# VTOL fixed-wing quadplane drone

**Who and why**
- Survey and delivery crews work from fields without a runway. They need a drone that rises and lands on four fixed lift rotors and flies the distance on a wing, driven by a separate cruise propeller.
- We expect to build 40 a year.

**Payload**
- 1.5 kg, in a box up to 130 × 120 × 50 mm, fixed by four M4 screws on an 80 × 80 mm pattern.

**Flight**
- Reach of 60 km in still air with payload, including two minutes of hover, with 20% of the charge left.
- Cruise at 20 m/s or faster.
- Full lift thrust at least 1.6 times take-off weight.
- Flight loads up to 4 g.
- Supply of 43.2 V nominal, to suit our chargers.

**Size and mass**
- Take-off mass at most 12 kg.
- Span at most 2.2 m.
- Dismantled with hand tools, it fits a car's load space 1.7 m long, 1.1 m wide and 0.5 m high.

**Ground and weather**
- Lands on short grass and stands on slopes up to 15°.
- Dry weather, -10 to 40 °C, with hours parked in full sun.

**Handling**
- Batteries and payload are exchanged without tools.
- A damaged lift drive is replaced in the field with hand tools and no soldering.
- One action cuts power to every propeller, and the crew can do it from outside the propellers' reach.

The designer's answer:

**What the aircraft has to lift**

The pieces come to 8.8 kg with batteries, and the wire adds 0.3 kg. So I allow 9.1 kg for the aircraft and size everything for 10.6 kg with payload, or 104 N. Each lift rotor then carries 26 N in hover. At 4 g the wing carries 416 N and the payload presses on its tray with 59 N.

**Five propellers that must not meet**

All five run together in transition, so their discs set the layout. A cruise propeller behind the pod would have the tail's supports running through its disc. It would also move about 0.4 kg by 900 mm, which shifts the balance 34 mm aft. I put it on the nose.

The lift rotors stand at y ±400, 750 mm apart fore and aft, with 20 inch propellers. Their discs reach in to y 146. A 16 inch nose propeller would be 175 mm to each side at the height of the lift blades and cut into them. A 13 inch one is 129 mm there and passes.

The price is on the ground. The nose blades reach 58 mm below the landing pads, so they run only in the air and must park level.

**A spar chosen for twist**

The wing is a straight plank, 2,000 × 208 mm. At 23 m/s its induced drag is about 2.7 N (L²/qπb²). A 1.5 m wing would have 4.7 N. The full 2.2 m would save only 0.5 N and add a tenth to the bending.

The booms hang from this wing. If a rear rotor pulls 50 N more than the front one, the spar takes 50 × 0.375 = 19 N m of torque. A front blade has to sink 26 mm to touch the nose disc. A stock carbon tube of 20 × 18 mm, with a shear modulus near 5 GPa, would let it sink about 80 mm. A 6061 box of 25 × 20 × 1 mm has nine times the torsional stiffness. Over the 316 mm from saddle to hanger it twists 1.3°, and the blade sinks about 9 mm.

In bending at 4 g the box carries 208 N × 0.425 m = 88 N m at the saddle. That is about 175 MPa, against 276 MPa yield. The outer panels plug in at y ±476 on 12 × 10 mm carbon tubes, with 29 N m and at most 325 MPa there. One screw locks each panel.

**Booms that come off with their wiring**

Booms carried on to the tail would save the tail rods, but a broken lift drive would then take the tail off with it. So each boom stands alone: a square 6061 sleeve with a 16 mm carbon tube bonded in each end. Three screws hold it under the wing, and four plugs lie under a cover beside it. At 49 N of thrust the tube sees 13.5 N m at the sleeve's mouth, or 81 MPa.

**Motors and servos**

Ideal hover power per rotor is T^1.5/√(2ρA) = 188 W. With a figure of merit of 0.65 and about 4,000 rpm, the shaft needs 0.7 N m. The 6007-class outrunner gives 0.9 N m rated. Full thrust of 49 N needs about 1.3 N m, against a peak of 1.4. Drive is direct, on two ball bearings. A speed controller sits in the cup under each motor, its fins in the open air.

In cruise I assume a glide ratio of 10, so drag is 10.4 N and useful power 240 W. At half overall efficiency that is 480 W, or 11 A. The nose motor needs about 0.5 N m and is rated at 0.9.

The elevator is the heaviest control surface. With a hinge coefficient of 0.3 it needs 0.16 N m at 23 m/s. Its servo gives 0.25 N m rated and 0.7 peak. All four linkages use a 20 mm arm, a 60 mm pushrod and a 20 mm horn, so servo and surface turn equally.

**Balance, payload and tail**

The rotors' middle lies at x 74 and the payload at x 76, so flying without it hardly moves the balance. I estimate the centre of gravity at x 59 empty and 62 loaded. Two packs of 1.37 kg in the nose hold it there. The payload is screwed to a tray on the bench. The tray goes in nose first through the cargo hatch, slides forward under the wing and is locked by a thumb screw.

Two 7 mm stainless tubes carry the tail over an 83 mm gap. They are 316, which stays non-magnetic, because the compass sits above them. The rudder stands over the elevator, so its foot is raked at about 12° to let the elevator rise. It clears the raised elevator by about 3 mm. A foot 2 mm lower would leave only about 1 mm, and the two could jam in flight.

**Making forty a year**

Moulds for the pod, wing and tail would serve too few aircraft. These shells are sintered from PA12, with 1.2 mm walls in the pod and 0.8 mm skins on ribs in the wing. The pod is three bonded prints and the wing seven. Closed rooms need holes to let the powder out.

Nylon grows in the sun while the bonded carbon tubes hold the wing back. Each aileron therefore has 1.6 mm at each end.

Bulkheads, cargo floor, battery tray and avionics tray are laser-cut plywood. Mounts, hangers and saddles are milled from 6061, and the cruise motor's cage is turned. Hinge eyes are printed tight and reamed in line.

**Power and cables**

Two 21.6 V packs in series feed a 125 A fuse, the arming plug and one distribution board with a fuse for each motor. Full lift draws about 96 A. Lift leads rise through the wing seat, run behind the spar and drop into the sleeves. Each tail servo's lead runs inside a tail rod.

The arming plug breaks the main lead. It stands out of the starboard side with an eye for a cord, still to be fitted, which is to be pulled from outside the rotors.

**Assembly and service**

The nose takes its motor, battery tray and bulkheads first. The middle gets its avionics, and the pod sections are bonded. The tail is built on its rods and bonded in. The centre wing is laid over its metal frame, the booms are screwed on, and four captive M5 bolts draw the wing down from below. Propellers and arming plug come last.

**Check against the brief**

- Yearly 40: met; no piece needs a mould.
- Payload 1.5 kg, its box and screws: met; 140 mm between bulkheads, a way 126 mm wide, 55 mm from the tray up to the leads, and four M4 inserts at 80 × 80.
- Reach 60 km: to be tested. (583 Wh × 0.8 - 46 Wh)/480 W × 83 km/h gives about 73 km. With a parachute, at 12 kg, (583 Wh × 0.8 - 56 Wh)/543 W × 83 km/h gives about 63 km.
- Cruise 20 m/s: to be tested; planned at 23, where the wing needs a lift coefficient of 0.77, or 0.87 at 12 kg.
- Thrust 1.6 times weight: to be tested; 196/104 = 1.9, or 196/118 = 1.66 at 12 kg.
- 4 g: to be tested. The box passes on paper, also at 12 kg, with 198 MPa against 276. The outer tubes then see 368 MPa, and their supplier's bending strength has to be shown to exceed that; the glued joints are unproven.
- 43.2 V: met for the supply, 2 × 21.6 V in series, but not yet for charging. The packs come out singly, so a lead that joins them for the 43.2 V chargers has still to be worked out.
- Mass 12 kg: 10.6 kg estimated without the parachute and the cord, which may add 1.4 kg together; to be weighed.
- Span 2.2 m: met, 2.0 m.
- Load space: met with panels off and lift blades along the booms, 1.46 × 0.95 × 0.36 m. The two panels, 0.65 × 0.21 m each, lie over the wing, where 0.28 m of height is left.
- Slope 15°: met on the estimated balance. The centre of gravity is 130 mm high and, empty, 74 mm behind the pads' front end, so it tips forward first, at about 30°.
- Grass: to be tested; the belly clears the ground by only 8 mm. If tufts or stones reach the shell, the pads must be made deeper.
- Dry weather, -10 to 40 °C and sun: to be tested. The hinges have room to grow, but motor, controller and pack temperatures are unproven, as is the charge that the packs give at -10 °C.
- Batteries without tools: met, with a magnetic hatch and straps.
- Payload without tools: met, with a tray for each payload. The tray comes out by a thumb screw, but the payload's four M4 screws need a key. So I supply a tray with every payload, and the two stay screwed together.
- Lift drive in the field: met, by changing the whole boom.
- One action cuts power: not met yet. The plug breaks the supply to all five motors, but the cord isn't part of the aircraft and has to stay clear of the lift blades above it. A cord must be fitted, guided under the starboard wing between the lift discs to a handle at the tip. Its guides have to be worked out so that the air can't draw the plug in flight and the outer panel still comes off. Whether it draws the plug before it drags the aircraft has to be tested.

Weak spots: the loss of one lift motor in hover, or of one pack at any time, brings the aircraft down. It needs a parachute with its own battery and trigger, within the 1.4 kg left for it and the cord under the mass limit. Its place and opening height have to be worked out, and below that height the ground underneath must be kept clear of people. The model below still lacks the parachute and the cord, and both must be there before release. The nose propeller breaks if it fails to park. The flight controller must therefore check the motor's index sensor through the speed controller before the descent, and what it does when the blades stand wrong has to be worked out.

design.py (build123d, millimetres) builds the pieces and their assembly, and ends with product, the parts list, where each made piece names the folder of its shop programs. Its other words: bodies: what moves as one, the first standing still; joins: how the copies of a body hold; joints: a tree, each at 0 in the pose drawn; loops: pins that close a linkage; cables: drawn only; order: each copy with the way it comes from, and how far; show: about six seconds of the product at work; in_place: wound, tied or threaded where it sits; carries: the load of its use; yearly: how many are made in a year; spec: the ratings, loads, sizes and flows of such a product; drives: what moves each axis; tools: tool points with their payload; balances: it walks, flies, swims or balances. Part 1 of 4:

FILE: design.py
"""VTOL quadplane: four lift rotors, a tractor propeller, two ailerons, elevator and rudder.

x runs aft from the wing's leading edge, y to starboard, z up from the floor.
"""
import functools
import math

from build123d import *


CUT, KEEP = Mode.SUBTRACT, Mode.INTERSECT
BOTTOM = (Align.CENTER, Align.CENTER, Align.MIN)
TOP = (Align.CENTER, Align.CENTER, Align.MAX)
SIDES = (-1, 1)  # port, starboard
BOND = 0.4  # glue line or sliding play round a tube in a printed socket, on the diameter
M25_CLEAR, M3_CLEAR, M4_CLEAR, SUNK_HEAD, LEAD_IN = 2.9, 3.4, 4.5, 6.72, 0.5  # ISO 273 medium holes; the head of ISO 10642 M3
INSERT_M3, INSERT_M4 = 4, 5  # holes for brass heat-set inserts

# Pod: an aerofoil of tangent arcs (radius, slope at the arc's end), with rounded edges
POD_Z, POD_NOSE, POD_END, POD_HALF, POD_EDGE = 107, -266, 619, 114, 30
POD_BACK = ((46, 35), (245, 9), (1100, -5), (5400, -12))
POD_BELLY = ((46, 32), (320, 8), (1450, -7.5), (3500, -15))
POD_WALL, POD_PLAY, LIP, FRAME, FRAME_DEPTH = 1.2, 0.15, 8, 1.5, 8
NOSE_FRAME, CARGO_FRAMES = -120, (216, 312, 412)
POD_JOINTS = (80, 438)  # three bonded prints that fit the printer
LEDGE_INSET = 2 * POD_WALL + POD_PLAY
NOSE_HATCH, CARGO_HATCH, TAIL_HATCH = (-230, -27, 90, 10), (230, 397, 80, 6), (POD_JOINTS[1], 606, 81, 0)  # from, to, half width, size of its magnets
HATCH_GAP, LEDGE, MAGNET_H, MAGNET_IN, MAGNET_PLAY = 0.6, 5, 3, (22, 10), 0.3  # ledges and disc magnets
HATCH_POSTS, HATCH_POST_D = [(461, 0), (588, 0)], 8  # the hatch over the compass has no magnets: it is screwed from below
SCOOP, SCOOP_AHEAD, STRINGER_OUT = (20, 6, 17), 44, 5  # width, reach under the hatch, depth; a finger peels the hatch off from its starboard rear corner
SEAT_ROUND = (14, 185.2)  # radius and centre height of the back where it rolls down to the wing
DECK, SEAT_PLAY = 2, 0.2  # the wing seat, whose opening locates the wing by its saddles
SKID_X, SKID_Y, SKID = (-15, 165), 70, (28, 8)  # foam pads that take the landing

# Plywood inside the pod
PLY, DOUBLER, SLOT_PLAY = 3, 6, 0.2
BULKHEAD_X, BULKHEAD_HALF, BULKHEAD_FOOT = (5, 148), 111, 15
CARGO_WAY, FRONT_SILL, AIR_WAY, CABLE_WAY = (126, 160), 92, (150, 27, 60), (87, 24, 84, 162)  # width, top; height; width, from, to; y, width, from, to
FLOOR_Z, FLOOR_HALF, FLOOR_TAB_Y, TAB = 72, 62, 45, 24
WING_BOLT_X, WING_BOLT_Y, DRIVER_HOLE = (40, 138), 70, 10
WING_BOLTS = [(x, side * WING_BOLT_Y) for x in WING_BOLT_X for side in SIDES]
BOLT_CAGE = (10.6, 15.5, 7.5, 3)  # bore, depth, way for the key, funnel
BATTERY_TRAY, BATTERY_POSTS = (-211, 1, 82, 54), [(x, y) for x in (-170, -70) for y in (-76, 76)]  # from, to, half width, underside
TRAY_WING, STOP, STOP_TABS = (-63, 101), (132, 24), (-48, 0, 48)  # the tray is wider behind the packs; a wall stands at each end of them
AVIONICS_TRAY, AVIONICS_POSTS = (238, 392, 72, 44), [(x, y) for x in (268, 358) for y in (-66, 66)]
LOADING_END, LOADING_TONGUE, LOADING_SLOTS = 380, 60, (-32, 0, 32)  # a deck over the avionics, level with the cargo floor

# The cargo tray goes in nose first through the square hatch and slides forward under the wing
CARGO_TRAY, CARGO_BASE, CARGO_RIB, CARGO_TONGUE = (BULKHEAD_X[0] + PLY, 262, 60, 8), 1.2, 1.6, (40, 7, 4)  # from, to, half width, height; width, reach, height
PAYLOAD_X, PAYLOAD_PITCH, CARGO_LOCK = 76, 80, (250, 0)
PAYLOAD_BOLTS = [(PAYLOAD_X + x * PAYLOAD_PITCH / 2, y * PAYLOAD_PITCH / 2) for x in SIDES for y in SIDES]

# Wing: x and height over the flat underside; the section is of tangent arcs, as the pod's
SPAN, CHORD, WING_Z = 2000, 208, 180
SKIN, RIB, COLLAR, PILLAR_WALL = 0.8, 1.2, 7, 2.4
WING_TOP, WING_CHIN = ((4, 45), (24, 20), (140, 8), (265, -9), (565, -20)), ((3, 30), (11, 6), (190, 0))
WING_FLAT, WING_DROOP, WING_SOLID = 172, (CHORD, -3.5), 190  # the underside is flat to here; the trailing edge is solid from there
TIP_HOLE, FRONT_ROD, REAR_ROD = (74.5, 14.5), (20, 8.4), (147.5, 7.8)
MAIN_SPAR = (TIP_HOLE[0], 11.5)  # the outer spar lies under its hole in the tip, so that it enters the centre spar
OUTER_SPAR_D, ROD_D, TUBE_WALL = 12, 6, 1  # stock carbon tubes
MIDDLE_HALF, PANEL_Y, AILERON_Y, TIP_Y = 160, 476, (540, 840), SPAN / 2  # joints at 160 and 840
INNER_RIBS, OUTER_RIBS, TIP_RIBS = (218, 276, 334), (580, 705, 800), (880, 920, 960)
SPAR_BOX, SPAR_CORNER, SPAR_HALF, SPAR_GLUE = (25, 20), 3, PANEL_Y - 1, 0.1
SPAR_X = (MAIN_SPAR[0] - SPAR_BOX[0] / 2, MAIN_SPAR[0] + SPAR_BOX[0] / 2)
SADDLE_X, SADDLE_T, SADDLE_TOP, SADDLE_WINDOW = (31, 144), 10, ((144, 10), (131, 16.2), (91, 21.5), (58, 21.5), (31, 10)), (94, 131, 2.5, 13.5)
CORNER = 3.2  # inside corners of saddle and hanger
SPAR_PLUG, ROD_PLUG, TIP_RECESS = 120, 45, 14  # how far the outer tubes enter the centre wing
SPAR_PLAY, SOCKET_LAND, SPAR_TIP, GLUE_HOLE = 0.3, 18, (10, 5), 2.5  # the spar's socket, and the length and point of its cone
SPAR_GLUE_Y = (PANEL_Y - SPAR_PLUG + SOCKET_LAND / 2, PANEL_Y - SOCKET_LAND / 2)  # the glue is injected under each land
AILERON_PIVOT, AILERON_NOSE = (158.5, 5.6), 5.6
AILERON_MID, AILERON_LUGS = sum(AILERON_Y) / 2, (-70, 70)
AILERON_WIRE = (PANEL_Y + 0.2, AILERON_Y[1] + 7)  # its hook lies in a groove in the panel's root
TONGUE, LOCK = (40, 56, 3.5, 12, 15), (48, PANEL_Y - 9)  # holds the outer panel in
WING_PLUG, WING_PLUG_AT = (14, 7, 12), (100, 11)
COVER_X, COVER_WIDE, COVER_SCREWS, COVER_Z, COVER_LEDGE = (90, 142), 50, (93.5, 138), (2, 3.5), 2  # covers in the underside; seat and top of their screw pads
PLUG_BAY_Y, PLUG_PAD, PITOT_BAY_Y = 362, 3.9, OUTER_RIBS[-1]  # the booms' plugs; the airspeed probe, outboard of the starboard rotors' wash
PITOT_AT, PITOT_DROP, PITOT_TIP, SENSOR_Y, BARBS, BARB_Z = (116, 18), 22, 50, -13, (113.5, 118.5), 6  # y from the middle of its cover

# Tail: x from the wing's leading edge, height from the stabiliser's chord line
TAIL_Z, STAB_X, STAB_HALF = 105, 748.5, 361
STAB_FORM, TAIL_LIP = ((5.5, 45), (20, 15), (105, -2), (545, -10)), 7.5
TAIL_NOSE, TAIL_FLAT, TAIL_CHORD, TRAILING_EDGE = 6.8, 5, 48, 0.9  # elevator and rudder; a blunt edge
COVE_GAP, SHROUD, LUG, HINGE_D, WIRE_WAY = 0.8, 4.4, 6, 2, 2.3  # hinges
END_GAP = 1.6  # at each end of an aileron, which grows in the sun while the carbon tubes hold the wing
HINGE_EYE, HINGE_BORE = 2.03, 2.05  # the eyes are printed tight and reamed in line; with the pushrod's two pins a surface has 0.3 to 0.5 degrees of play
CHEEK, LUG_PLAY, LUG_FLOAT = 2, 0.5, 1.5  # on each side of a lug: the surface's wall, and the room where the lug locates it or lets it grow
KNUCKLE, WIDE_KNUCKLE = LUG + 2 * (LUG_PLAY + CHEEK), LUG + 2 * (LUG_FLOAT + CHEEK)  # the solid bay of a control surface round each lug
ELEVATOR_X, ELEVATOR_LUGS, JOINER_X = 851.5, (56, 196, 336), 864
ELEVATOR_KNUCKLES = (KNUCKLE, WIDE_KNUCKLE, WIDE_KNUCKLE)  # only the inner lugs locate the elevator
STAB_SPAR, STAB_ROD, STAB_SPAR_HALF = (769, 10), (829, 4), 345  # x, diameter
BLOCK_X, BLOCK_HALF, BLOCK_Z, BLOCK_EDGE, BLOCK_KNEE = 702, 31, (-32, 14), 5, (812, 795)
TAIL_ROD_D, TAIL_ROD_Y, TAIL_ROD_Z, TAIL_ROD_X = 7, 16.5, 104.5, (450, 748)
TAIL_ROD_LIP = 4.4  # a nylon shoulder at each end stops the rod and keeps the servo lead off its edge
FIN_TOP, FIN_ROOT_X, FIN_TIP_X, RUDDER_X, RUDDER_LUGS = 252, 706, 820.5, 859.5, (35, 135, 230)
FIN_ROOT, FIN_TIP = ((2.5, 40), (16, 12), (210, 1), (1250, -6)), ((2, 40), (9.5, 18), (78, 6), (150, -2))
FIN_SPARS = ((838, -8, 240), (757, -26, 70))  # x, from, to
FIN_VENTS, VENT_D = (829, 846.5, 772), 5  # through the ribs, to let the powder out
RUDDER_FOOT, RUDDER_RAKE = 12.5, 11.5  # the foot is raked so that the elevator can rise, also at full rudder and with the rudder down on its lugs
ELEVATOR_WIRE, RUDDER_WIRE, JOINER, TAIL_LEAD_X = 314, 228, (4, 70), 798
HOOK, HOOK_BEND, HOOK_GROOVE = 9, 3, 5  # the end of a hinge wire lies in a groove, from which a pick lifts it

# Servo linkage: x aft, y along the servo's shaft, z into the skin
SERVO, SERVO_SCREWS, SERVO_LUG = ((-7, 23), (-32, -4), (-5, 5)), ((-10, -18), (26, -18)), 1.6
BAY, BAY_DEPTH, COVER, SERVO_SCREW_Z = ((-14, 30), (-35, 6)), 6.5, 1, -3.2
ARM, ARM_T, PUSHROD, PUSHROD_D, PUSHROD_BEND, PUSHROD_Y, PUSHROD_LEG = 20, 2, 60, 2.5, 3.8, 5, 10
HORN_TAB, HORN_EYE, PIN_HOLE = (5, 20, -1.5, -6.5), 3.5, 2.53  # reamed in horn and servo arm
ELEVATOR_SERVO_Y, RUDDER_SERVO_Z, STAB_PAD, FIN_PAD = 125, 62, 13, 10.5
SERVO_PLUG, SERVO_PLUG_Y = (8, 2.7, 28), -33  # plug and socket together, in the bay's wall

# Booms and lift drives: heights from the boom's axis
BOOM_Y, LIFT_X, BOOM_D = 400, (-301, 449), 16
SLEEVE, SLEEVE_WALL, SLEEVE_X = 18, 1.5, (-26, 224)
BOOM_Z = WING_Z - SLEEVE / 2
BOOM_SEAT, BOOM_ENDS, SEAT_MOUTH = 16.2, (36, 172), 16.8  # stock tube is bonded against a shoulder at each end, in a jig that keeps the motors upright
HANGER_SCREWS, SLEEVE_SCREW, SLEEVE_ACCESS, WIRE_SLOT, WIRE_SLOT_CORNER = (50.5, 98.5), 162, 9, (107.5, 137.5, 14), 2.5
HANGER_X, HANGER_FOOT, HANGER_LEG, HANGER_SHOULDER, HANGER_TOP = (43.5, 105.5), 10, 4.5, 19.6, 22.9
HANGER_PLAY = 0.15  # the glue line between the printed wing and its metal frame
MOUNT_D, MOUNT_WALL, MOUNT_Z, MOUNT_DECK = 68, 2, (-11, 11.5), (1.5, 4)  # wall and deck
SOCKET_X, SOCKET_HALF, SOCKET_BLEND, SOCKET_WAY, SOCKET_WAY_X, SOCKET_HOLES = (34, 54), 11, 25, 14, 30, (39, 48.5)  # the glue goes in at one hole and shows at the other
FACET = ((54, 3.5), (38, 13))  # the line where a 45 degree facet leaves the socket's top, and another its underside
EAR_Y, EAR_R, EAR_T, EAR_BLEND, PLATE_T = 36.5, 3.5, 2.5, 3.5, 1.5
PLATE_SCREWS, PLATE_THREAD = [(33.5, y) for y in (-11, 11)], 6.5
PLATE_VENTS = ((0, -24, 30, 7), (0, 24, 30, 7), (25.5, 0, 7, 22))  # x, y, sizes: rain runs out, and the bell draws air up through the motor and out under its rim
LIFT_BOLTS, DECK_HOLE, DECK_VENTS = 32, 14, (52, 9)  # motor base: four M3 on a 32 circle
BELL_Z, PROP_SEAT, PROP_HUB, PROP_BOLTS, PROP_PILOT = (13, 25), 31, (56, 19, 4), 12, 4  # propeller: four M3 on a 12 circle
LIFT_BLADE = ((25, 9, -2.2, -9, -2.2, 3), (33, 11, -1, -14, -6, 4), (43, 13, 1, -23, -12, 4.5), (57, 14, 1.5, -29, -14.5, 5), (80, 16, 2.5, -35, -13.5, 5),
              (120, 17.5, 2.7, -34, -9, 4), (170, 17, 2.7, -26, -4.7, 3), (212, 16, 3, -17, -1.5, 2.2), (239, 14, 4.4, -11, 1, 1.7), (254, 9, 6, -8, 3.8, 1.2))  # radius, leading edge, trailing edge, thickness
ROTORS = (("front left", 0, -1, -1), ("front right", 0, 1, 1), ("rear left", 1, -1, 1), ("rear right", 1, 1, -1))  # end, side, 1 for anticlockwise
PROP_ANGLE = {-1: 75, 1: 105}

# Cruise drive: z forward from the motor's base
CRUISE_X, CAGE_D, CAGE_BORE, CAGE_FRONT, CAGE_LENGTH, CAGE_GROOVE = -285, 60, 56, 3, 39, (-12, 1, 0.5)
FLANGE_D, FLANGE_T, FLANGE_FLATS, FLANGE_BOLTS = 84, 3, 63, [(x, y) for x in (-35, 35) for y in (-12, 12)]
CRUISE_BOLTS, CAGE_HOLE, CAGE_VENTS, CAGE_PINHOLES = 25, 14, (40, 14), (49, 3)  # motor base: four M3 on a 25 circle
CAGE_WINDOW, LEAD_SLOT = (-11, 20, 9), (-4.5, 15, 6)  # z, length, width
LEAD_COVER = (-232, 27, 43)  # its rear end, and heights over the axis: the leads' slot runs on to the cage's rear and through the nose, so that the drive goes in wired
CRUISE_MOTOR_D, CRUISE_SHAFT, SHAFT_FLATS, STUB_Z, CRUISE_HUB = 50, 8, 6.5, (0.5, 10), (24, 8)
ADAPTER_BOSS, ADAPTER_FLANGE, ADAPTER_Z, CRUISE_BORE, PROP_WASHER = 12.5, 22, (3.6, 6), 10, (16, 1.5)
LEAD_Y, LEAD_BEND, LEAD_HEIGHT, LEAD_D = 4, 10, 40, 3
CRUISE_BLADE = ((8, 8, -3.8, -8, -4.6, 5), (24, 11, -1.5, -9, -7, 5), (45, 16, 0, -9, -10, 4.5), (70, 21, 1.5, -9, -11, 4), (102, 19, 1, -7.5, -9, 3.2),
                (132, 14, 0, -5, -6, 2.4), (153, 7, -1, -4, -4, 1.6), (165, 1, -1.8, -2, -2.6, 0.8))

# Electrics
PACK, PACK_X, STRAP_X, STRAP = (136, 68, 85), -136, (-186, -90), (20, 1.2)
BOARD, BOARD_CORNER, BOARD_X, BOARD_HOLES, SPACER = (60, 150, 1.6), 3, -31, [(x, y) for x in (-25, 25) for y in (-50, 50)], 8
BOARD_Z = BATTERY_TRAY[3] + PLY + SPACER
INLET, LIFT_OUTLETS, CRUISE_OUTLET, REGULATOR_OUTLET, SIGNAL_OUTLET = (-22, 0), [(x, y) for x in (-11, 20) for y in (-67, 67)], (11, 53), (-22, -36), (23, 0)
QS8, XT60, XT30, JST_PH = (16, 36, 44), (8.2, 15.8, 24), (5.2, 10.2, 18), (4.5, 13.9, 8)  # plug and socket together
QS8_PITCH, QS8_PIN, XT60_PITCH, XT60_PIN, XT30_PITCH, JST_PITCH = 16, 8.2, 7.2, 4.5, 5, 2
BOOM_PLUG, LANES = (*XT30[:2], 26), ((112, 117), (127, 122))  # an XT30 in line; x of power and signal in the wing, for a front and a rear rotor
MAIN_D, CRUISE_D, BRANCH_D = 6.3, 3.4, 2.8  # 8, 14 and 16 AWG
ARMING_AT, ARMING_DEPTH, ARMING_GRIP, ARMING_SCREWS = (-42, 135), 22, 26, 47  # QS8 panel socket in the starboard side; its plug stands out for the hand
FUSE_AT, FUSE, FUSE_STUDS, FUSE_SCREWS = (-32, -89), (54, 20, 20), 30, 20  # holder for a MIDI fuse, on the battery tray
CRUISE_ESC, CRUISE_ESC_SCREWS, ESC_FINS = ((-163, POD_Z), (56, 30, 17)), 66, 6  # in the starboard side, with its fins in the slipstream
PANEL_FLANGE, PANEL_PAD = 2, 8  # the flange of both, and the wall under their screws
LIFT_ESC, LIFT_FINS, LIFT_ESC_SCREWS = (-6, (38, 36, 8.5)), (24, 30, 3), 32  # its fins hang through the mount's plate
CONTROLLER, CONTROLLER_PAD = (280, 0, (54, 39, 16)), 4
REGULATOR, TELEMETRY, RECEIVER, AIRSPEED = (300, -42, (45, 24, 12)), (358, -25, (48, 28, 11)), (358, 25, (34, 20, 9)), (22, 16, 10)
ISOLATOR, ISOLATOR_PITCH, ISOLATOR_PEG = (284, -63, (24, 14, 6)), 18, (3, 2.5, 0.3)  # in the lead of the port pack's monitor; pitch of its sockets and pegs; a peg's diameter, length and play
GNSS, RANGEFINDER = (535, 114, 50, 14), (190, 22, (21, 35, 13))  # x, seat, sizes


# ---- Features that many pieces share

def sin(degrees):
    return math.sin(math.radians(degrees))


def cos(degrees):
    return math.cos(math.radians(degrees))


def both(half, middle=0):
    return middle - half, middle + half


def circle_of(diameter, count=4, start=45):
    return [(diameter / 2 * cos(start + 360 * k / count), diameter / 2 * sin(start + 360 * k / count)) for k in range(count)]


def across(y):
    """The x-z plane at y; its normal points to port."""
    return Plane.XZ.offset(-y)


def block(x, y, z, mode=Mode.ADD):
    """A box between two values on each axis."""
    with Locations((min(x), min(y), min(z))):
        Box(abs(x[1] - x[0]), abs(y[1] - y[0]), abs(z[1] - z[0]), align=Align.MIN, mode=mode)


def posts(places, diameter, z, mode=Mode.ADD):
    """Upright bosses, or holes, between two heights."""
    with Locations(*[(x, y, min(z)) for x, y in places]):
        Cylinder(diameter / 2, abs(z[1] - z[0]), align=BOTTOM, mode=mode)


def spanwise(at, diameter, spans, mode=Mode.ADD):
    """Collars, or bores, along y through the point (x, z)."""
    for y0, y1 in spans:
        with Locations((at[0], (y0 + y1) / 2, at[1])):
            Cylinder(diameter / 2, abs(y1 - y0), rotation=(90, 0, 0), mode=mode)


def lengthwise(places, diameter, x, mode=Mode.ADD):
    """Bosses, or bores, along x through the points (y, z)."""
    with Locations(*[(sum(x) / 2, y, z) for y, z in places]):
        Cylinder(diameter / 2, abs(x[1] - x[0]), rotation=(0, 90, 0), mode=mode)


def lead_in(mouth, inward, diameter, size=LEAD_IN):
    """Chamfers the mouth of a bore."""
    with Locations(Plane(mouth, z_dir=inward)):
        Cone(diameter / 2 + size, diameter / 2 - size, 2 * size, align=BOTTOM, mode=CUT)


def window(x, y, corner, mode=CUT):
    """A rounded rectangle in a sketch, between two values on each axis."""
    with Locations((sum(x) / 2, sum(y) / 2)):
        RectangleRounded(abs(x[1] - x[0]), abs(y[1] - y[0]), corner, mode=mode)


def sweep_span(sketch, spans, mode=Mode.ADD):
    """Draws a section (x, height) out along y."""
    for y0, y1 in spans:
        extrude(across(y0) * sketch, amount=y1 - y0, dir=(0, 1, 0), mode=mode)


def bays(ribs):
    """The rooms between ribs, which are given as (from, to)."""
    return [(a[1], b[0]) for a, b in zip(ribs, ribs[1:])]


def ribs_at(y0, y1, *between):
    return [(y0, y0 + RIB), *(both(RIB / 2, y) for y in between), (y1 - RIB, y1)]


def turned(*outline):
    """A solid of revolution about z, from (radius, z) corners."""
    with BuildSketch(Plane.XZ) as half:
        Polygon(*outline, align=None)
    revolve(half.sketch.moved(Location()), Axis.Z)


# ---- The skin

class Side:
    """The back (1) or belly (-1) of an aerofoil: tangent arcs that start upright at its nose."""

    def __init__(self, x, z, table, way):
        self.way, self.arcs, slope = way, [], 90
        for radius, end in table:
            cx, cz = x + radius * sin(slope), z - way * radius * cos(slope)
            self.arcs.append((cx, cz, radius, slope, end))
            x, z, slope = cx - radius * sin(end), cz + way * radius * cos(end), end
        self.last = z

    def height(self, x, inset=0):
        cx, cz, radius, _, _ = next(a for a in self.arcs if x <= a[0] - (a[2] - inset) * sin(a[4]))
        return cz + self.way * math.sqrt((radius - inset) ** 2 - (x - cx) ** 2)

    def draw(self, end, inset=0):
        """Draws the arcs as far as x = end, so far under the skin, and returns their last point."""
        for cx, cz, radius, start, stop in self.arcs:
            r = radius - inset
            stop = max(stop, math.degrees(math.asin(max(-1, (cx - end) / r))))
            points = [(cx - r * sin(slope), cz + self.way * r * cos(slope)) for slope in (start, (start + stop) / 2, stop)]
            ThreePointArc(*points)
            if points[-1][0] > end - 1e-6:
                break
        return points[-1]


POD_SIDES = {-1: Side(POD_NOSE, POD_Z, POD_BELLY, -1), 1: Side(POD_NOSE, POD_Z, POD_BACK, 1)}
WING_NOSE = -Side(0, 0, WING_CHIN, -1).last
WING_SIDES = {-1: Side(0, WING_NOSE, WING_CHIN, -1), 1: Side(0, WING_NOSE, WING_TOP, 1)}


def pod_z(x, way, inset=0):
    return POD_SIDES[way].height(x, inset)


@functools.cache
def pod_body(inset):
    """The pod from the nose to just past its rear joint, so far under the skin."""
    end = POD_JOINTS[1] + 2 * LIP
    with BuildPart() as pod:
        with BuildSketch(Plane.XZ):
            with BuildLine():
                Line(*[side.draw(end, inset) for side in POD_SIDES.values()])
            make_face()
        extrude(amount=POD_HALF - inset, both=True)
        fillet(pod.edges().filter_by(GeomType.CIRCLE), POD_EDGE - inset)
    return pod.part


@functools.cache
def pod_tail_body(inset):
    """The pod behind its rear joint, where the edges flatten until they meet."""
    with BuildPart() as pod:
        for k in range(7):
            x = POD_JOINTS[1] + (POD_END - POD_JOINTS[1]) * k / 6
            z0, z1 = pod_z(x, -1, inset), pod_z(x, 1, inset)
            squash = (POD_EDGE - 10 * (k / 6) ** 3 - inset) / (POD_EDGE - inset)
            with BuildSketch(Plane.YZ.offset(x).shift_origin((x, 0, (z0 + z1) / 2))):
                RectangleRounded(2 * (POD_HALF - 3 * (k / 6) ** 3 - inset), (z1 - z0) / squash, POD_EDGE - inset)
                scale(by=(1, squash - 1e-6, 1))
        loft()
    return pod.part


@functools.cache
def wing_section():
    with BuildSketch() as section:
        with BuildLine():
            Line(WING_SIDES[-1].draw(WING_FLAT), (WING_FLAT, 0))
            TangentArc((WING_FLAT, 0), WING_DROOP, tangent=(1, 0))
            Line(WING_DROOP, WING_SIDES[1].draw(CHORD))
        make_face()
    return section.sketch


@functools.cache
def wing_room(x0=0, x1=CHORD):
    """The room inside the wing's skin, between two stations."""
    with BuildSketch() as room:
        with BuildLine():
            Polyline(WING_SIDES[-1].draw(WING_FLAT, SKIN), (WING_FLAT + 6, SKIN), (WING_SOLID, 0.1), WING_SIDES[1].draw(WING_SOLID, SKIN))
        make_face()
        with Locations((x0, 0)):
            Rectangle(x1 - x0, 60, align=(Align.MIN, Align.CENTER), mode=KEEP)
    return room.sketch


def tail_foil(nose, form, end, inset=0):
    """A symmetrical section from its nose to x = end."""
    with BuildSketch() as section:
        with BuildLine():
            Line(*[Side(nose, 0, form, way).draw(end, inset) for way in SIDES])
        make_face()
    return section.sketch


def fin_body(end, inset=0):
    with BuildPart() as fin:
        loft([Pos(0, 0, z) * tail_foil(nose, form, RUDDER_X - SHROUD, inset).face() for z, nose, form in ((TAIL_LIP, FIN_ROOT_X, FIN_ROOT), (FIN_TOP, FIN_TIP_X, FIN_TIP))], ruled=True)
        block((FIN_ROOT_X - 1, end), both(30), (0, FIN_TOP + 1), KEEP)
    return fin.part


def tail_wedge(inset=0):
    """The section of elevator and rudder, about the hinge; the nose is flat where the cove hides it."""
    slope = math.degrees(math.asin((TAIL_NOSE - TRAILING_EDGE / 2) / TAIL_CHORD))
    radius, end = TAIL_NOSE - inset, TAIL_CHORD - 12 * inset
    half = (radius - end * sin(slope)) / cos(slope)
    corners = [(radius * sin(slope), radius * cos(slope)), (end, half), (end, -half), (radius * sin(slope), -radius * cos(slope))]
    with BuildSketch() as section:
        with BuildLine():
            Polyline(*corners)
            ThreePointArc(corners[-1], (-radius, 0), corners[0])
        make_face()
        with Locations((inset - TAIL_FLAT, 0)):
            Rectangle(TAIL_NOSE, 2 * TAIL_NOSE, align=(Align.MAX, Align.CENTER), mode=CUT)
    return section.sketch


def block_body(inset=0):
    """The tail block; its rear end runs into the stabiliser."""
    end, lip = ELEVATOR_X - SHROUD - 5 * inset, TAIL_LIP
    with BuildPart() as body:
        with BuildSketch(Plane.XZ):
            Polygon((BLOCK_X + inset, BLOCK_Z[0] + inset), (BLOCK_KNEE[0] - inset / 2, BLOCK_Z[0] + inset), (end, -lip - 2 * inset), (end, lip - inset / 2),
                    (BLOCK_KNEE[1], BLOCK_Z[1] - inset), (BLOCK_X + inset, BLOCK_Z[1] - inset), align=None)
        extrude(amount=BLOCK_HALF - inset, both=True)
        fillet([e for e in body.edges() if e.center().X < end - 0.1 and not (abs(e.center().Y) < 1 and e.center().X > BLOCK_X + 5)], BLOCK_EDGE - inset)
    return body.part


def blade(rows):
    """A propeller blade along x that leads toward +y and lifts toward +z."""
    form = ((1, 0.06), (0.75, 0.46), (0.5, 0.72), (0.28, 0.8), (0.1, 0.58), (0.02, 0.26), (0, 0), (0.02, -0.16), (0.1, -0.24), (0.3, -0.18), (0.6, -0.08), (1, -0.06))
    sections = []
    for r, u0, z0, u1, z1, thick in rows:
        lead, chord = Vector(r, u0, z0), Vector(0, u1 - u0, z1 - z0)
        up = chord.cross(Vector(1, 0, 0)).normalized()
        points = [lead + chord * f + up * (h * thick) for f, h in form]
        sections.append(Wire([Edge.make_spline(points, parameters=[0, 2.5, 5, 7.2, 9.2, 10.4, 11, 11.6, 12.7, 14.8, 17.8, 22]), Edge.make_line(points[-1], points[0])]))
    return Solid.make_loft(sections)


def double_d(play=0):
    """The cruise shaft's stub, with its two flats."""
    with BuildSketch() as stub:
        Circle((CRUISE_SHAFT + play) / 2)
        Rectangle(2 * CRUISE_SHAFT, SHAFT_FLATS + play, mode=KEEP)
    return stub.sketch


def mount_outline(ears):
    """A motor mount from above: the cup, the socket along x and, at its foot, two ears."""
    with BuildSketch() as outline:
        Circle(MOUNT_D / 2)
        Rectangle(SOCKET_X[1], 2 * SOCKET_HALF, align=(Align.MIN, Align.CENTER))
        fillet([v for v in outline.vertices() if 0 < v.X < SOCKET_X[1] - 1 and abs(v.Y) > 1], SOCKET_BLEND)
        if ears:
            with Locations((0, -EAR_Y), (0, EAR_Y)):
                Circle(EAR_R)
            fillet([v for v in outline.vertices() if abs(v.X) < EAR_R and MOUNT_D / 2 - 1 < abs(v.Y) < MOUNT_D / 2], EAR_BLEND)
    return outline.sketch


# ---- Pod

def slab(x0, x1, z=(0, 250)):
    return Solid.make_box(x1 - x0, 400, z[1] - z[0], Plane((x0, -200, z[0])))


def hatch_prism(hatch, grow):
    x0, x1, half, _ = hatch
    with BuildPart() as prism:
        with BuildSketch(Plane.XY.offset(POD_Z + 9)):
            with Locations(((x0 + x1) / 2, 0)):
                RectangleRounded(x1 - x0 + 2 * grow, 2 * (half + grow), 2 + abs(grow))
        extrude(amount=POD_Z)
    return prism.part


def magnet_seats(hatch):
    """Where a hatch's magnets meet those of the pod, and their diameter."""
    x0, x1, half, d = hatch
    return [(x, side * (half - MAGNET_IN[1]), round(pod_z(x, 1) - 3.5 - d / 2, 1), d) for x in (x0 + MAGNET_IN[0], x1 - MAGNET_IN[0]) for side in SIDES if d]


def scoop(hatch, wall=0):
    """The finger's room beside and under a hatch that magnets hold, with so much wall round it."""
    (width, reach, depth), x = SCOOP, hatch[1] - SCOOP_AHEAD
    corner = (x - width / 2 - wall, hatch[2] - reach - wall, pod_z(x, 1) - depth - wall)
    return [Solid.make_box(width + 2 * wall, POD_HALF, POD_Z, Plane(corner))] if hatch[3] else []


def leave_ledge(body, hatch, start=POD_NOSE):
    """Takes a hatch's ledge, magnet lugs and scoop out of the room."""
    add((hatch_prism(hatch, 3) & slab(start, POD_END)) - body(LEDGE_INSET), mode=CUT)
    for x, y, z, d in magnet_seats(hatch):
        posts([(x, y)], d + 8, (z - MAGNET_H - 1.2, 250), CUT)
    for box in scoop(hatch, POD_WALL + 0.2):
        add(box, mode=CUT)


def open_hatch(body, hatch):
    seats = magnet_seats(hatch)
    lugs = [Solid.make_cylinder(d / 2 + 3.5, 250, Plane((x, y, 0))) for x, y, _, d in seats] + scoop(hatch, POD_WALL)
    add(hatch_prism(hatch, -LEDGE).cut(*lugs) if lugs else hatch_prism(hatch, -LEDGE), mode=CUT)
    add(hatch_prism(hatch, HATCH_GAP) - body(POD_WALL + POD_PLAY), mode=CUT)
    for x, y, z, d in seats:
        posts([(x, y)], d + 3.8, (z, 250), CUT)
        posts([(x, y)], d + MAGNET_PLAY, (z - MAGNET_H, z), CUT)
    for box in scoop(hatch):
        add(box, mode=CUT)


def leave_frames(body, *stations):
    for x in stations:
        add(slab(x, x + FRAME) - body(FRAME_DEPTH), mode=CUT)


def leave_stringers(hatch, x0, x1):
    """A rib under the skin along each side of a hatch, where a hand leans"""
    for side in SIDES:
        y = side * (hatch[2] + STRINGER_OUT + FRAME / 2)
        add(Solid.make_box(x1 - x0, FRAME, POD_Z, Plane((x0, y - FRAME / 2, POD_Z))) - pod_body(FRAME_DEPTH), mode=CUT)


def leave_tray_feet(tray, places):
    """Two cross webs, open in the middle for air and water, with a post at each screw of the tray."""
    for x in sorted({x for x, _ in places}):
        for side in SIDES:
            block(both(FRAME / 2, x), (side * tray[2] / 2, side * POD_HALF), (0, tray[3]), CUT)
    posts(places, 9, (0, tray[3]), CUT)


def seat_notch(grow=0):
    """The wing's bed, cut out of the pod's back."""
    radius, centre = SEAT_ROUND
    front, rear, crest = -0.5 - grow, CHORD + 0.6 + grow, (-0.5 - radius, centre + radius - grow)
    with BuildPart() as notch:
        with BuildSketch(Plane.XZ):
            with BuildLine():
                Polyline((front, centre), (front, WING_Z - grow), (WING_FLAT - grow / 10, WING_Z - grow), (rear, WING_Z + WING_DROOP[1] - 0.4 - grow), (rear, 250), (crest[0], 250), crest)
                RadiusArc(crest, (front, centre), radius - grow)
            make_face()
        extrude(amount=POD_HALF + 5, both=True)
    return notch.part


def leave_skid_beds():
    for side in SIDES:
        block(SKID_X, both(SKID[0] / 2, side * SKID_Y), (SKID[1], 16))


def open_seat():
    """The saddles' feet drop into the opening and stand on the doublers."""
    with BuildPart(mode=Mode.PRIVATE) as opening:
        for z, grow in ((WING_Z - 1.5 * DECK, SEAT_PLAY), (WING_Z - DECK / 2, SEAT_PLAY), (WING_Z + DECK / 2, SEAT_PLAY + DECK)):
            with BuildSketch(Plane.XY.offset(z)), Locations((sum(SADDLE_X) / 2, 0)):
                Rectangle(SADDLE_X[1] - SADDLE_X[0] + 2 * grow, 2 * (WING_BOLT_Y + grow) + SADDLE_T)
        loft(ruled=True)
    add(opening.part, mode=CUT)
    posts(WING_BOLTS, DRIVER_HOLE, (0, AIR_WAY[1]), CUT)  # for the key to the wing bolts, and as drains


FIREWALL_X = CRUISE_X + CAGE_LENGTH - CAGE_FRONT  # the cage's flange bears on it from inside
PANELS = ((CRUISE_ESC[0], CRUISE_ESC[1][:2], CRUISE_ESC_SCREWS), (ARMING_AT, QS8[1::-1], ARMING_SCREWS))  # units in the starboard side: place, size, screws
PANEL_SCREWS = [(x + way * pitch / 2, z) for (x, z), _, pitch in PANELS for way in SIDES]


def make_pod_nose():
    with BuildPart() as room:
        add(pod_body(POD_WALL))
        add(seat_notch(DECK), mode=CUT)
        leave_ledge(pod_body, NOSE_HATCH)
        leave_frames(pod_body, NOSE_FRAME, BULKHEAD_X[0] - FRAME)
        leave_stringers(NOSE_HATCH, POD_NOSE, BULKHEAD_X[0] - FRAME)
        leave_tray_feet(BATTERY_TRAY, BATTERY_POSTS)
        block((POD_NOSE - 1, FIREWALL_X), both(FLANGE_D / 2 + 1), (0, 250), CUT)
        for (x, z), (long, high), _ in PANELS:
            block(both(long / 2 + 3, x), (POD_HALF - PANEL_PAD / 2, POD_HALF), both(high / 2 + 3, z), CUT)
        for place in PANEL_SCREWS:
            spanwise(place, 9, [(POD_HALF - PANEL_PAD, POD_HALF)], CUT)
    with BuildPart() as nose:
        add(pod_body(0))
        leave_skid_beds()
        add(slab(POD_NOSE - 1, POD_JOINTS[0]), mode=KEEP)
        add(seat_notch(), mode=CUT)
        add(room.part, mode=CUT)
        open_hatch(pod_body, NOSE_HATCH)
        open_seat()
        lengthwise([(0, POD_Z)], CAGE_D + 0.4, (POD_NOSE - 1, FIREWALL_X + 1), CUT)
        lengthwise([(y, POD_Z + z) for y, z in FLANGE_BOLTS], INSERT_M3, (FIREWALL_X - 7, FIREWALL_X), CUT)
        block((POD_NOSE - 1, LEAD_COVER[0]), both(LEAD_SLOT[1] / 2 + 0.1), (POD_Z, POD_Z + LEAD_COVER[2] + 0.2), CUT)
        for (x, z), (long, high), _ in PANELS:
            block(both(long / 2 + 0.3, x), both(PANEL_PAD + 1, POD_HALF), both(high / 2 + 0.3, z), CUT)
        for place in PANEL_SCREWS:
            spanwise(place, INSERT_M3, [(POD_HALF - 6.5, POD_HALF)], CUT)
        posts(BATTERY_POSTS, INSERT_M3, (BATTERY_TRAY[3] - 7, BATTERY_TRAY[3]), CUT)
    return nose.part


def make_lead_cover():
    """Bonded in the cage's slot, it closes the nose round the cruise motor's leads."""
    end, low, high = LEAD_COVER
    with BuildPart() as cover:
        add(pod_body(0))
        block((POD_NOSE, end), both(LEAD_SLOT[1] / 2 - 0.1), (POD_Z + low, POD_Z + high), KEEP)
        with BuildSketch(Plane.YZ.offset(POD_NOSE)), Locations((0, POD_Z + LEAD_HEIGHT - 0.3)):
            SlotCenterToCenter(2 * LEAD_Y, LEAD_D + 1.4)
        extrude(amount=end - POD_NOSE, mode=CUT)
    return cover.part


def make_pod_middle():
    x0, x1 = POD_JOINTS
    x, z, (length, width, _) = RANGEFINDER
    with BuildPart() as room:
        add(pod_body(POD_WALL) & slab(x0 + 3, x1 - 3))
        add(pod_body(LEDGE_INSET + 0.05))
        add(seat_notch(DECK), mode=CUT)
        leave_ledge(pod_body, CARGO_HATCH)
        leave_frames(pod_body, BULKHEAD_X[1] + PLY, *CARGO_FRAMES)
        leave_stringers(CARGO_HATCH, CARGO_FRAMES[0], CARGO_FRAMES[-1])
        leave_tray_feet(AVIONICS_TRAY, AVIONICS_POSTS)
        block(both(length / 2 + 1.5, x), both(width / 2 + 1.5), (0, z), CUT)
    with BuildPart() as middle:
        add(pod_body(0))
        leave_skid_beds()
        add(slab(x0, x1), mode=KEEP)
        add(pod_body(POD_WALL + POD_PLAY) & slab(x0 - LIP, x0 + 1, (0, WING_Z - 12)))
        add(pod_body(POD_WALL + POD_PLAY) & slab(x1 - 1, x1 + LIP))
        add(seat_notch(), mode=CUT)
        add(room.part, mode=CUT)
        open_hatch(pod_body, CARGO_HATCH)
        open_seat()
        block(both(length / 2 - 2.5, x), both(width / 2 - 2.5), (0, z + 1), CUT)  # the rangefinder looks down here
        posts(AVIONICS_POSTS, INSERT_M3, (AVIONICS_TRAY[3] - 7, AVIONICS_TRAY[3]), CUT)
    return middle.part


def make_pod_tail():
    start, rods = TAIL_ROD_X[0] - 2, [(side * TAIL_ROD_Y, TAIL_ROD_Z) for side in SIDES]
    x, seat, diameter, _ = GNSS
    sockets = ((start, start + diameter), both(5, x), (POD_END - 36, POD_END))
    with BuildPart() as room:
        add(pod_tail_body(POD_WALL))
        block((POD_END - 2, POD_END + 1), both(POD_HALF), (0, 250), CUT)
        leave_ledge(pod_tail_body, TAIL_HATCH, POD_JOINTS[1] + LIP + 0.4)
        add(slab(start, start + FRAME) - pod_tail_body(FRAME_DEPTH), mode=CUT)
        block((start, start + 2), both(POD_HALF), (TAIL_ROD_Z - 10, seat), CUT)  # cross beam, with the rods' sockets and the receiver's shelf
        block((start, start + 2), both(8), (0, seat), CUT)
        block((start, POD_END), both(TAIL_ROD_Y + 2), (seat - 2, seat), CUT)
        for span in sockets:
            lengthwise(rods, TAIL_ROD_D + 3, span, CUT)
            for y, z in rods:
                block(span, both(RIB / 2, y), (z, seat - 1), CUT)
    with BuildPart() as tail:
        add(pod_tail_body(0))
        add(room.part, mode=CUT)
        open_hatch(pod_tail_body, TAIL_HATCH)
        lengthwise(rods, TAIL_ROD_D + BOND, (TAIL_ROD_X[0], POD_END + 1), CUT)
        lengthwise(rods, TAIL_ROD_LIP, (start - 1, TAIL_ROD_X[0]), CUT)
        for y, z in rods:
            lead_in((POD_END, y, z), (-1, 0, 0), TAIL_ROD_D + BOND)
        posts(HATCH_POSTS, M3_CLEAR, (seat - 3, seat), CUT)
        posts(HATCH_POSTS, HATCH_POST_D, (0, TAIL_ROD_Z), CUT)  # for the key to the hatch's screws
        with BuildSketch():  # cooling air leaves under the tail
            with Locations((520, 0)), GridLocations(0, 16, 1, 6):
                SlotOverall(60, 8)
        extrude(amount=POD_Z - 20, mode=CUT)
    return tail.part


def hatch_panel(body, hatch):
    x0, x1, half, _ = hatch
    outline = (x0 + HATCH_GAP * (x0 == POD_JOINTS[1]), *hatch[1:])
    with BuildPart() as room:
        add(body(POD_WALL))
        for y in (-half / 3, half / 3):
            add(Solid.make_box(x1 - x0 - 24, RIB, 250, Plane((x0 + 12, y - RIB / 2, 0))) - body(POD_WALL + 4), mode=CUT)
        for x, y, z, d in magnet_seats(hatch):
            posts([(x, y)], d + 2.6, (z, 250), CUT)
    with BuildPart() as panel:
        add(body(0))
        add(hatch_prism(outline, 0), mode=KEEP)
        add(room.part, mode=CUT)
        for x, y, z, d in magnet_seats(hatch):
            posts([(x, y)], d + MAGNET_PLAY, (z, z + MAGNET_H), CUT)
    return panel.part


def make_nose_hatch():
    return hatch_panel(pod_body, NOSE_HATCH)


def make_cargo_hatch():
    return hatch_panel(pod_body, CARGO_HATCH)


def make_tail_hatch():
    """Its two posts stand on the receiver's shelf."""
    with BuildPart() as legs:
        posts(HATCH_POSTS, HATCH_POST_D, (GNSS[1], 250))
        add(pod_tail_body(POD_WALL / 2), mode=KEEP)
    with BuildPart() as hatch:
        add(hatch_panel(pod_tail_body, TAIL_HATCH))
        add(legs.part)
        posts(HATCH_POSTS, INSERT_M3, (GNSS[1], GNSS[1] + 7), CUT)
    return hatch.part


def bulkhead_plate(sill):
    """Flat: x across the pod, y up from the floor."""
    top, (y, wide, low, high) = WING_Z - DECK, CABLE_WAY
    with BuildSketch() as outline:
        with Locations((0, BULKHEAD_FOOT)):
            Rectangle(2 * BULKHEAD_HALF, top - 0.2 - BULKHEAD_FOOT, align=(Align.CENTER, Align.MIN))
        fillet(outline.vertices().group_by(Axis.Y)[0], POD_EDGE - 2)
        fillet(outline.vertices().group_by(Axis.Y)[-1], 12)
        window(both(CARGO_WAY[0] / 2), (sill, CARGO_WAY[1]), PLY)
        window(both(AIR_WAY[0] / 2), AIR_WAY[1:], 12)
        for side in SIDES:
            window(both(wide / 2, side * y), (low, high), 8)
            with Locations((side * WING_BOLT_Y, top)):
                Rectangle(TAB + SLOT_PLAY, 2 * DOUBLER, mode=CUT)
    return outline.sketch


def make_front_bulkhead():
    """It stops the cargo tray and takes its tongue."""
    width, _, height = CARGO_TONGUE
    with BuildPart() as bulkhead:
        with BuildSketch():
            add(bulkhead_plate(FRONT_SILL))
            with Locations(*[(side * FLOOR_TAB_Y, FLOOR_Z + PLY / 2 + SLOT_PLAY / 2) for side in SIDES]):
                Rectangle(TAB + SLOT_PLAY, PLY + SLOT_PLAY, mode=CUT)
            window(both(width / 2 + 0.4), (FLOOR_Z + PLY - 1, FLOOR_Z + PLY + height + 0.4), 0.5)
        extrude(amount=PLY)
    return bulkhead.part


def make_bulkhead():
    """The cargo floor and the loading deck meet on its sill."""
    with BuildPart() as bulkhead:
        extrude(bulkhead_plate(FLOOR_Z), amount=PLY, dir=(0, 0, 1))
    return bulkhead.part


BOX_MIDDLE, BOX_LENGTH = (BULKHEAD_X[0] + BULKHEAD_X[1] + PLY) / 2, BULKHEAD_X[1] - BULKHEAD_X[0] - PLY


def make_cargo_floor():
    with BuildPart() as floor:
        with BuildSketch(), Locations((BOX_MIDDLE, 0)):
            Rectangle(BOX_LENGTH, 2 * FLOOR_HALF)
            with GridLocations(0, 2 * FLOOR_TAB_Y, 1, 2):
                Rectangle(BOX_LENGTH + 2 * PLY, TAB)
            SlotOverall(BOX_LENGTH - 30, 40, mode=CUT)
        extrude(amount=PLY)
    return floor.part


def make_loading_deck():
    """It guards the avionics, and the cargo tray slides on it."""
    front, posts_x = BULKHEAD_X[1] + PLY + SLOT_PLAY, AVIONICS_POSTS[0][0]
    with BuildPart() as deck:
        with BuildSketch():
            window((BULKHEAD_X[1] + SLOT_PLAY, posts_x), both(LOADING_TONGUE / 2), 1, Mode.ADD)
            window((front, posts_x), both(FLOOR_HALF), 3, Mode.ADD)
            window((posts_x - 10, LOADING_END), both(AVIONICS_TRAY[2]), 6, Mode.ADD)
            with Locations(*AVIONICS_POSTS):
                Circle(M3_CLEAR / 2, mode=CUT)
            with Locations(CARGO_LOCK):
                Circle(5.5 / 2, mode=CUT)  # an M4 tee nut
            for y in LOADING_SLOTS:
                window((front + 14, CARGO_LOCK[0] - 16), both(10, y), 8)
                window((CARGO_LOCK[0] + 18, LOADING_END - 12), both(5, y), 4)
        extrude(amount=PLY)
    return deck.part


def make_cargo_tray():
    """The payload is screwed to it on the bench. Its tongue enters the front bulkhead, and a thumb screw under the hatch locks its tail."""
    (x0, x1, half, height), (width, reach, thick) = CARGO_TRAY, CARGO_TONGUE
    stations = (x0 + CARGO_RIB / 2, *both(PAYLOAD_PITCH / 2, PAYLOAD_X), BULKHEAD_X[1], (BULKHEAD_X[1] + CARGO_LOCK[0]) / 2, CARGO_LOCK[0], x1 - CARGO_RIB / 2)
    runs = (CARGO_RIB / 2 - half, -PAYLOAD_PITCH / 2, -width / 4, width / 4, PAYLOAD_PITCH / 2, half - CARGO_RIB / 2)
    cells = [(x, y) for x in bays([both(CARGO_RIB / 2, x) for x in stations]) for y in bays([both(CARGO_RIB / 2, y) for y in runs])]
    with BuildPart() as tray:
        with BuildSketch():
            window((x0, x1), both(half), 3, Mode.ADD)
        extrude(amount=height)
        with BuildSketch(Plane.XY.offset(CARGO_BASE)):
            for x, y in cells:
                window(x, y, 2, Mode.ADD)
        extrude(amount=height, mode=CUT)
        with BuildSketch():
            for x, y in cells:
                if min(x[1] - x[0], y[1] - y[0]) > 25:
                    window((x[0] + 5, x[1] - 5), (y[0] + 5, y[1] - 5), 6, Mode.ADD)
        extrude(amount=CARGO_BASE, mode=CUT)
        with BuildSketch():
            Polygon((x0 - reach, 4 - width / 2), (x0 - PLY, -width / 2), (x0 + reach, -width / 2), (x0 + reach, width / 2), (x0 - PLY, width / 2), (x0 - reach, width / 2 - 4), align=None)
        extrude(amount=thick)
        chamfer(tray.edges().filter_by(Axis.Y).group_by(Axis.X)[0], 1.2)
        posts([*PAYLOAD_BOLTS, CARGO_LOCK], 11, (0, height))
        posts(PAYLOAD_BOLTS, INSERT_M4, (0, height), CUT)
        posts([CARGO_LOCK], M4_CLEAR, (0, height), CUT)
    return tray.part


def make_bolt_cage():
    """Under a doubler, it keeps a wing bolt and its washer when they are undone, and its funnel leads the key in."""
    bore, depth, key, funnel = BOLT_CAGE
    r, foot = bore / 2, -depth - POD_WALL
    with BuildPart() as cage:
        turned((r, 0), (r, -depth), (key / 2, -depth), (key / 2, foot), (key / 2 + funnel, foot - funnel), (key / 2 + funnel + 1, foot - funnel), (key / 2 + funnel + 1, foot - funnel + 1),
               (r + POD_WALL, foot), (r + POD_WALL, -1.5), (r + 3, -1.5), (r + 3, 0))
    return cage.part


def make_seat_doubler():
    with BuildPart() as doubler:
        with BuildSketch():
            with Locations((BOX_MIDDLE, 0)):
                Rectangle(BOX_LENGTH, TAB + 10)
                Rectangle(BOX_LENGTH + 2 * PLY, TAB)
            with Locations(*[(x, 0) for x in WING_BOLT_X]):
                Circle(6 / 2, mode=CUT)
        extrude(amount=DOUBLER)
    return doubler.part


def tray_plate(tray, screws):
    x0, x1, half, _ = tray
    with BuildSketch() as plate:
        with Locations(((x0 + x1) / 2, 0)):
            RectangleRounded(x1 - x0, 2 * half, 6)
        with Locations(*screws):
            Circle(M3_CLEAR / 2, mode=CUT)
    return plate.sketch


BOARD_SCREWS = [(BOARD_X + x, y) for x, y in BOARD_HOLES]
HOLDER_SCREWS = [(x, FUSE_AT[1]) for x in both(FUSE_SCREWS / 2, FUSE_AT[0])]
STOPS_X = both((PACK[0] + PLY) / 2 + SLOT_PLAY, PACK_X)

def make_battery_tray():
    with BuildPart() as tray:
        with BuildSketch():
            add(tray_plate(BATTERY_TRAY, BATTERY_POSTS))
            window((TRAY_WING[0], BATTERY_TRAY[1]), both(TRAY_WING[1]), 6, Mode.ADD)
            with Locations(*BOARD_SCREWS, *HOLDER_SCREWS):
                Circle(M3_CLEAR / 2, mode=CUT)
            with Locations(*[(x, side * (PACK[1] + 2)) for x in STRAP_X for side in SIDES]):
                SlotOverall(STRAP[0] + 5, 4, mode=CUT)
            with Locations(*[(x, y) for x in STOPS_X for y in STOP_TABS]):
                Rectangle(PLY + SLOT_PLAY, TAB + SLOT_PLAY, mode=CUT)
            window(both(18, BOARD_X), both(60), 8)  # air to the underside of the board and the packs
            for side in SIDES:
                window(both(24, PACK_X), both(18, side * PACK[1] / 2), 8)
        extrude(amount=PLY)
    return tray.part


def make_battery_stop():
    """Flat: x across the pod, y up from the tray, in which its tabs are glued."""
    with BuildPart() as stop:
        with BuildSketch() as outline:
            Rectangle(*STOP, align=(Align.CENTER, Align.MIN))
            fillet(outline.vertices().group_by(Axis.Y)[-1], 6)
            with Locations(*[(y, 0) for y in STOP_TABS]):
                Rectangle(TAB, 2 * PLY)
        extrude(amount=PLY)
    return stop.part


def make_avionics_tray():
    with BuildPart() as tray:
        with BuildSketch():
            add(tray_plate(AVIONICS_TRAY, AVIONICS_POSTS))
            with Locations((AVIONICS_TRAY[0] + 8, 0)):
                SlotOverall(40, 6, rotation=90, mode=CUT)  # for a cable tie
            window(both(24, REGULATOR[0]), (28, 60), 8)
            with Locations(*[(x, ISOLATOR[1]) for x in both(ISOLATOR_PITCH / 2, ISOLATOR[0])]):
                Circle((ISOLATOR_PEG[0] + ISOLATOR_PEG[2]) / 2, mode=CUT)
        extrude(amount=PLY)
    return tray.part


def make_skid():
    with BuildPart() as skid:
        with BuildSketch():
            SlotOverall(SKID_X[1] - SKID_X[0], SKID[0])
            with Locations(*[(x - sum(SKID_X) / 2, 0) for x in WING_BOLT_X]):
                Circle(DRIVER_HOLE / 2, mode=CUT)
        extrude(amount=SKID[1])
    return skid.part


# ---- Servo bays, hinges and links

def servo_frame(hinge, x_dir, z_dir, drop):
    """A servo's place: its shaft lies one pushrod from the hinge, and so much nearer the skin."""
    return Plane(hinge, x_dir, z_dir).location * Pos(-math.sqrt(PUSHROD ** 2 - drop ** 2), 0, -drop)


AILERON_BAY = servo_frame((AILERON_PIVOT[0], AILERON_MID, AILERON_PIVOT[1]), (1, 0, 0), (0, 0, 1), AILERON_PIVOT[1] - BAY_DEPTH)
ELEVATOR_BAY = servo_frame((ELEVATOR_X, ELEVATOR_SERVO_Y, 0), (1, 0, 0), (0, 0, 1), STAB_PAD - BAY_DEPTH)
RUDDER_BAY = servo_frame((RUDDER_X, 0, RUDDER_SERVO_Z), (1, 0, 0), (0, -1, 0), FIN_PAD - BAY_DEPTH)
RUDDER_LEAD = (RUDDER_BAY.position.X, RUDDER_BAY.position.Y)


@functools.cache
def bay_shapes():
    """The box that a servo bay adds to a shell, and the pocket in it."""
    (x0, x1), (y0, y1) = BAY
    floor = SERVO[2][1] + 0.2
    with BuildPart() as box:
        block((x0 - 1, x1 + 1), (y0 - 1, y1 + 1), (-BAY_DEPTH, floor + 1))
        posts(SERVO_SCREWS, 6, (floor, floor + 3))
        block(both(SERVO_PLUG[0] / 2 + 1.2), (y0 - 20, y0), both(SERVO_PLUG[1] / 2 + 1.2))
    with BuildPart() as pocket:
        block(*BAY, (-BAY_DEPTH - 1, floor))
        for x, y in SERVO_SCREWS:
            block((x - 2.8, x1) if x > 0 else (x0, x + 2.8), both(4, y), (SERVO_LUG / 2, floor), CUT)
        posts(SERVO_SCREWS, 1.7, (0, floor + 2))
        block(both(SERVO_PLUG[0] / 2 + 0.2), (y0 - 21, y0), both(SERVO_PLUG[1] / 2 + 0.2))  # the servo's plug meets its socket here
    return box.part, pocket.part


def sink_bay(frame):
    box, pocket = bay_shapes()
    add(box.moved(frame))
    add(pocket.moved(frame), mode=CUT)


def hinge_lug(nose):
    """A lug that reaches from the cove's wall to the hinge wire."""
    with BuildSketch() as lug:
        Circle(2.4)
        Rectangle(nose + COVE_GAP + 0.3, 3, align=(Align.MAX, Align.CENTER))
        Circle(HINGE_EYE / 2, mode=CUT)
    return lug.sketch


def lug_notch(nose):
    """The room that a lug sweeps in the nose of a control surface."""
    with BuildSketch() as notch:
        Circle(2.9)
        Polygon((0, 2), (-nose - 1, (nose + 1) / 2 + 2), (-nose - 1, -(nose + 1) / 2 - 2), (0, -2), align=None)
    return notch.sketch


def control_surface(section, room, nose, span, lugs, horn=None, hook=True, widths=None):
    """A hollow surface along y about its hinge, with solid bays at the lugs, the horn and the wire's hook."""
    y0, y1 = span
    knuckles = [both(width / 2, y) for y, width in zip(lugs, widths or [KNUCKLE] * len(lugs))]
    solid = sorted([(y0, y0 + 2), (y1 - 2 - HOOK_GROOVE * hook, y1), *knuckles, *([both(3, horn)] if horn is not None else [])])
    with BuildPart() as surface:
        sweep_span(section, [span])
        sweep_span(room, bays(solid), CUT)
        sweep_span(lug_notch(nose), [(a + CHEEK, b - CHEEK) for a, b in knuckles], CUT)
        spanwise((0, 0), HINGE_EYE, [span], CUT)
        spanwise((0, 0), WIRE_WAY, bays([(y0, y0), *sorted(knuckles), (y1, y1)]), CUT)
        if hook:
            block((0, HOOK + 2), (y1 - HOOK_GROOVE, y1), both(WIRE_WAY / 2), CUT)
        if horn is not None:
            block((HORN_TAB[0] - 0.1, HORN_TAB[1] + 0.1), both(ARM_T / 2 + 0.1, horn), (-nose - 1, HORN_TAB[2]), CUT)
        posts([(nose + 3, y) for a, b in bays(solid) for y in {min(a + 6, (a + b) / 2), max(b - 6, (a + b) / 2)}], 4, (-nose - 1, -2), CUT)  # the powder leaves here
    return surface.part


def make_horn():
    x0, x1, top, skin = HORN_TAB
    with BuildPart() as horn:
        with BuildSketch():
            Polygon((x0, top), (x0, skin), (-HORN_EYE * cos(45), -ARM + HORN_EYE * sin(45)), (HORN_EYE * sin(35), -ARM - HORN_EYE * cos(35)), (x1, skin), (x1, top), align=None)
            with Locations((0, -ARM)):
                Circle(HORN_EYE)
                Circle(PIN_HOLE / 2, mode=CUT)
        extrude(amount=ARM_T)
    return horn.part


def make_pushrod():
    """From the servo arm's pin at the origin to the horn's, along x."""
    with BuildPart() as rod:
        with BuildLine() as path:
            FilletPolyline((0, PUSHROD_Y - PUSHROD_LEG), (0, PUSHROD_Y), (PUSHROD, PUSHROD_Y), (PUSHROD, PUSHROD_Y - PUSHROD_LEG), radius=PUSHROD_BEND)
        with BuildSketch(across(PUSHROD_Y - PUSHROD_LEG)):
            Circle(PUSHROD_D / 2)
        sweep(path=path.line)
    return rod.part


def make_servo_cover():
    (x0, x1), (y0, _) = BAY
    middle = SERVO_SCREWS[0][1]
    with BuildPart() as cover:
        block((x0 + 0.3, x1 - 0.3), both(middle - y0 - 1.3, middle), (-BAY_DEPTH, COVER - BAY_DEPTH))
        for x, y in SERVO_SCREWS:
            block((x - 2.9, x1 - 0.3) if x > 0 else (x0 + 0.3, x + 2.9), both(3.5, y), (-BAY_DEPTH, -SERVO_LUG / 2))
        posts(SERVO_SCREWS, 4.4, (-BAY_DEPTH, SERVO_SCREW_Z), CUT)
        posts(SERVO_SCREWS, 2.5, (-BAY_DEPTH, 0), CUT)
    return cover.part


def wire(diameter, length):
    with BuildPart() as piece:
        posts([(0, 0)], diameter, (0, length))
    return piece.part


def hooked_wire(length):
    with BuildPart() as piece:
        with BuildLine(Plane.XZ) as path:
            FilletPolyline((0, 0), (0, length - HINGE_D / 2), (HOOK, length - HINGE_D / 2), radius=HOOK_BEND)
        with BuildSketch():
            Circle(HINGE_D / 2)
        sweep(path=path.line)
    return piece.part


def make_aileron_wire():
    return hooked_wire(AILERON_WIRE[1] - AILERON_WIRE[0])


def make_elevator_wire():
    return hooked_wire(ELEVATOR_WIRE)


def make_rudder_wire():
    return hooked_wire(RUDDER_WIRE)


# ---- Wing: starboard pieces, heights from the flat underside

@functools.cache
def rib_windows():
    """Lightening holes; the wires run through the second."""
    with BuildSketch() as windows:
        with Locations((43.5, 11)):
            SlotOverall(29, 13)
        with Locations((110, 9.2)):
            RectangleRounded(42, 13, 4)
    return windows.sketch


RODS = ((FRONT_ROD, ROD_D), (REAR_ROD, ROD_D))
PANEL_TUBES = ((MAIN_SPAR, OUTER_SPAR_D), *RODS)
CHANNEL = (SPAR_X[0] - HANGER_PLAY, SPAR_X[1] + HANGER_PLAY)


def wing_shell(ribs, tubes=(), pillars=(), webs=(), closed=False):
    """Skin and ribs. Pillars from skin to skin hold the tubes, and two webs flank the centre spar. A tip is closed."""
    y0, y1 = ribs[0][0], ribs[-1][1]
    with BuildPart(mode=Mode.PRIVATE) as room:
        for a, b in bays(ribs):
            sweep_span(wing_room(0, AILERON_PIVOT[0] - AILERON_NOSE - COVE_GAP - SKIN - 0.1) if AILERON_Y[0] < (a + b) / 2 < AILERON_Y[1] else wing_room(), [(a, b)])
        for (x, _), diameter in tubes:
            for y in pillars:
                block(both(diameter / 2 + PILLAR_WALL, x), y, (-5, 30), CUT)
        for y in webs:
            for x, outward in zip(CHANNEL, SIDES):
                block((x, x + outward * SKIN), y, (-5, 30), CUT)
    sweep_span(wing_section(), [(y0, y1)])
    add(room.part, mode=CUT)
    sweep_span(rib_windows(), [(y0, y1 - 2 * RIB * closed)], CUT)
    if webs:  # the channel is open below: the wing is laid over its frame, with every glue line in sight
        block(CHANNEL, (y0, y1), (-1, SPAR_BOX[1] + HANGER_PLAY), CUT)


def tube_bores(tubes, y0, y1, mouths, pillars=()):
    """Bores with a lead-in at each mouth (y, inward), and a hole for the glue under each pillar"""
    for (x, z), diameter in tubes:
        spanwise((x, z), diameter + BOND, [(y0, y1)], CUT)
        for y, inward in mouths:
            lead_in((x, y, z), (0, inward, 0), diameter + BOND)
        if pillars:
            posts([(x, sum(y) / 2) for y in pillars], GLUE_HOLE, (-1, z), CUT)
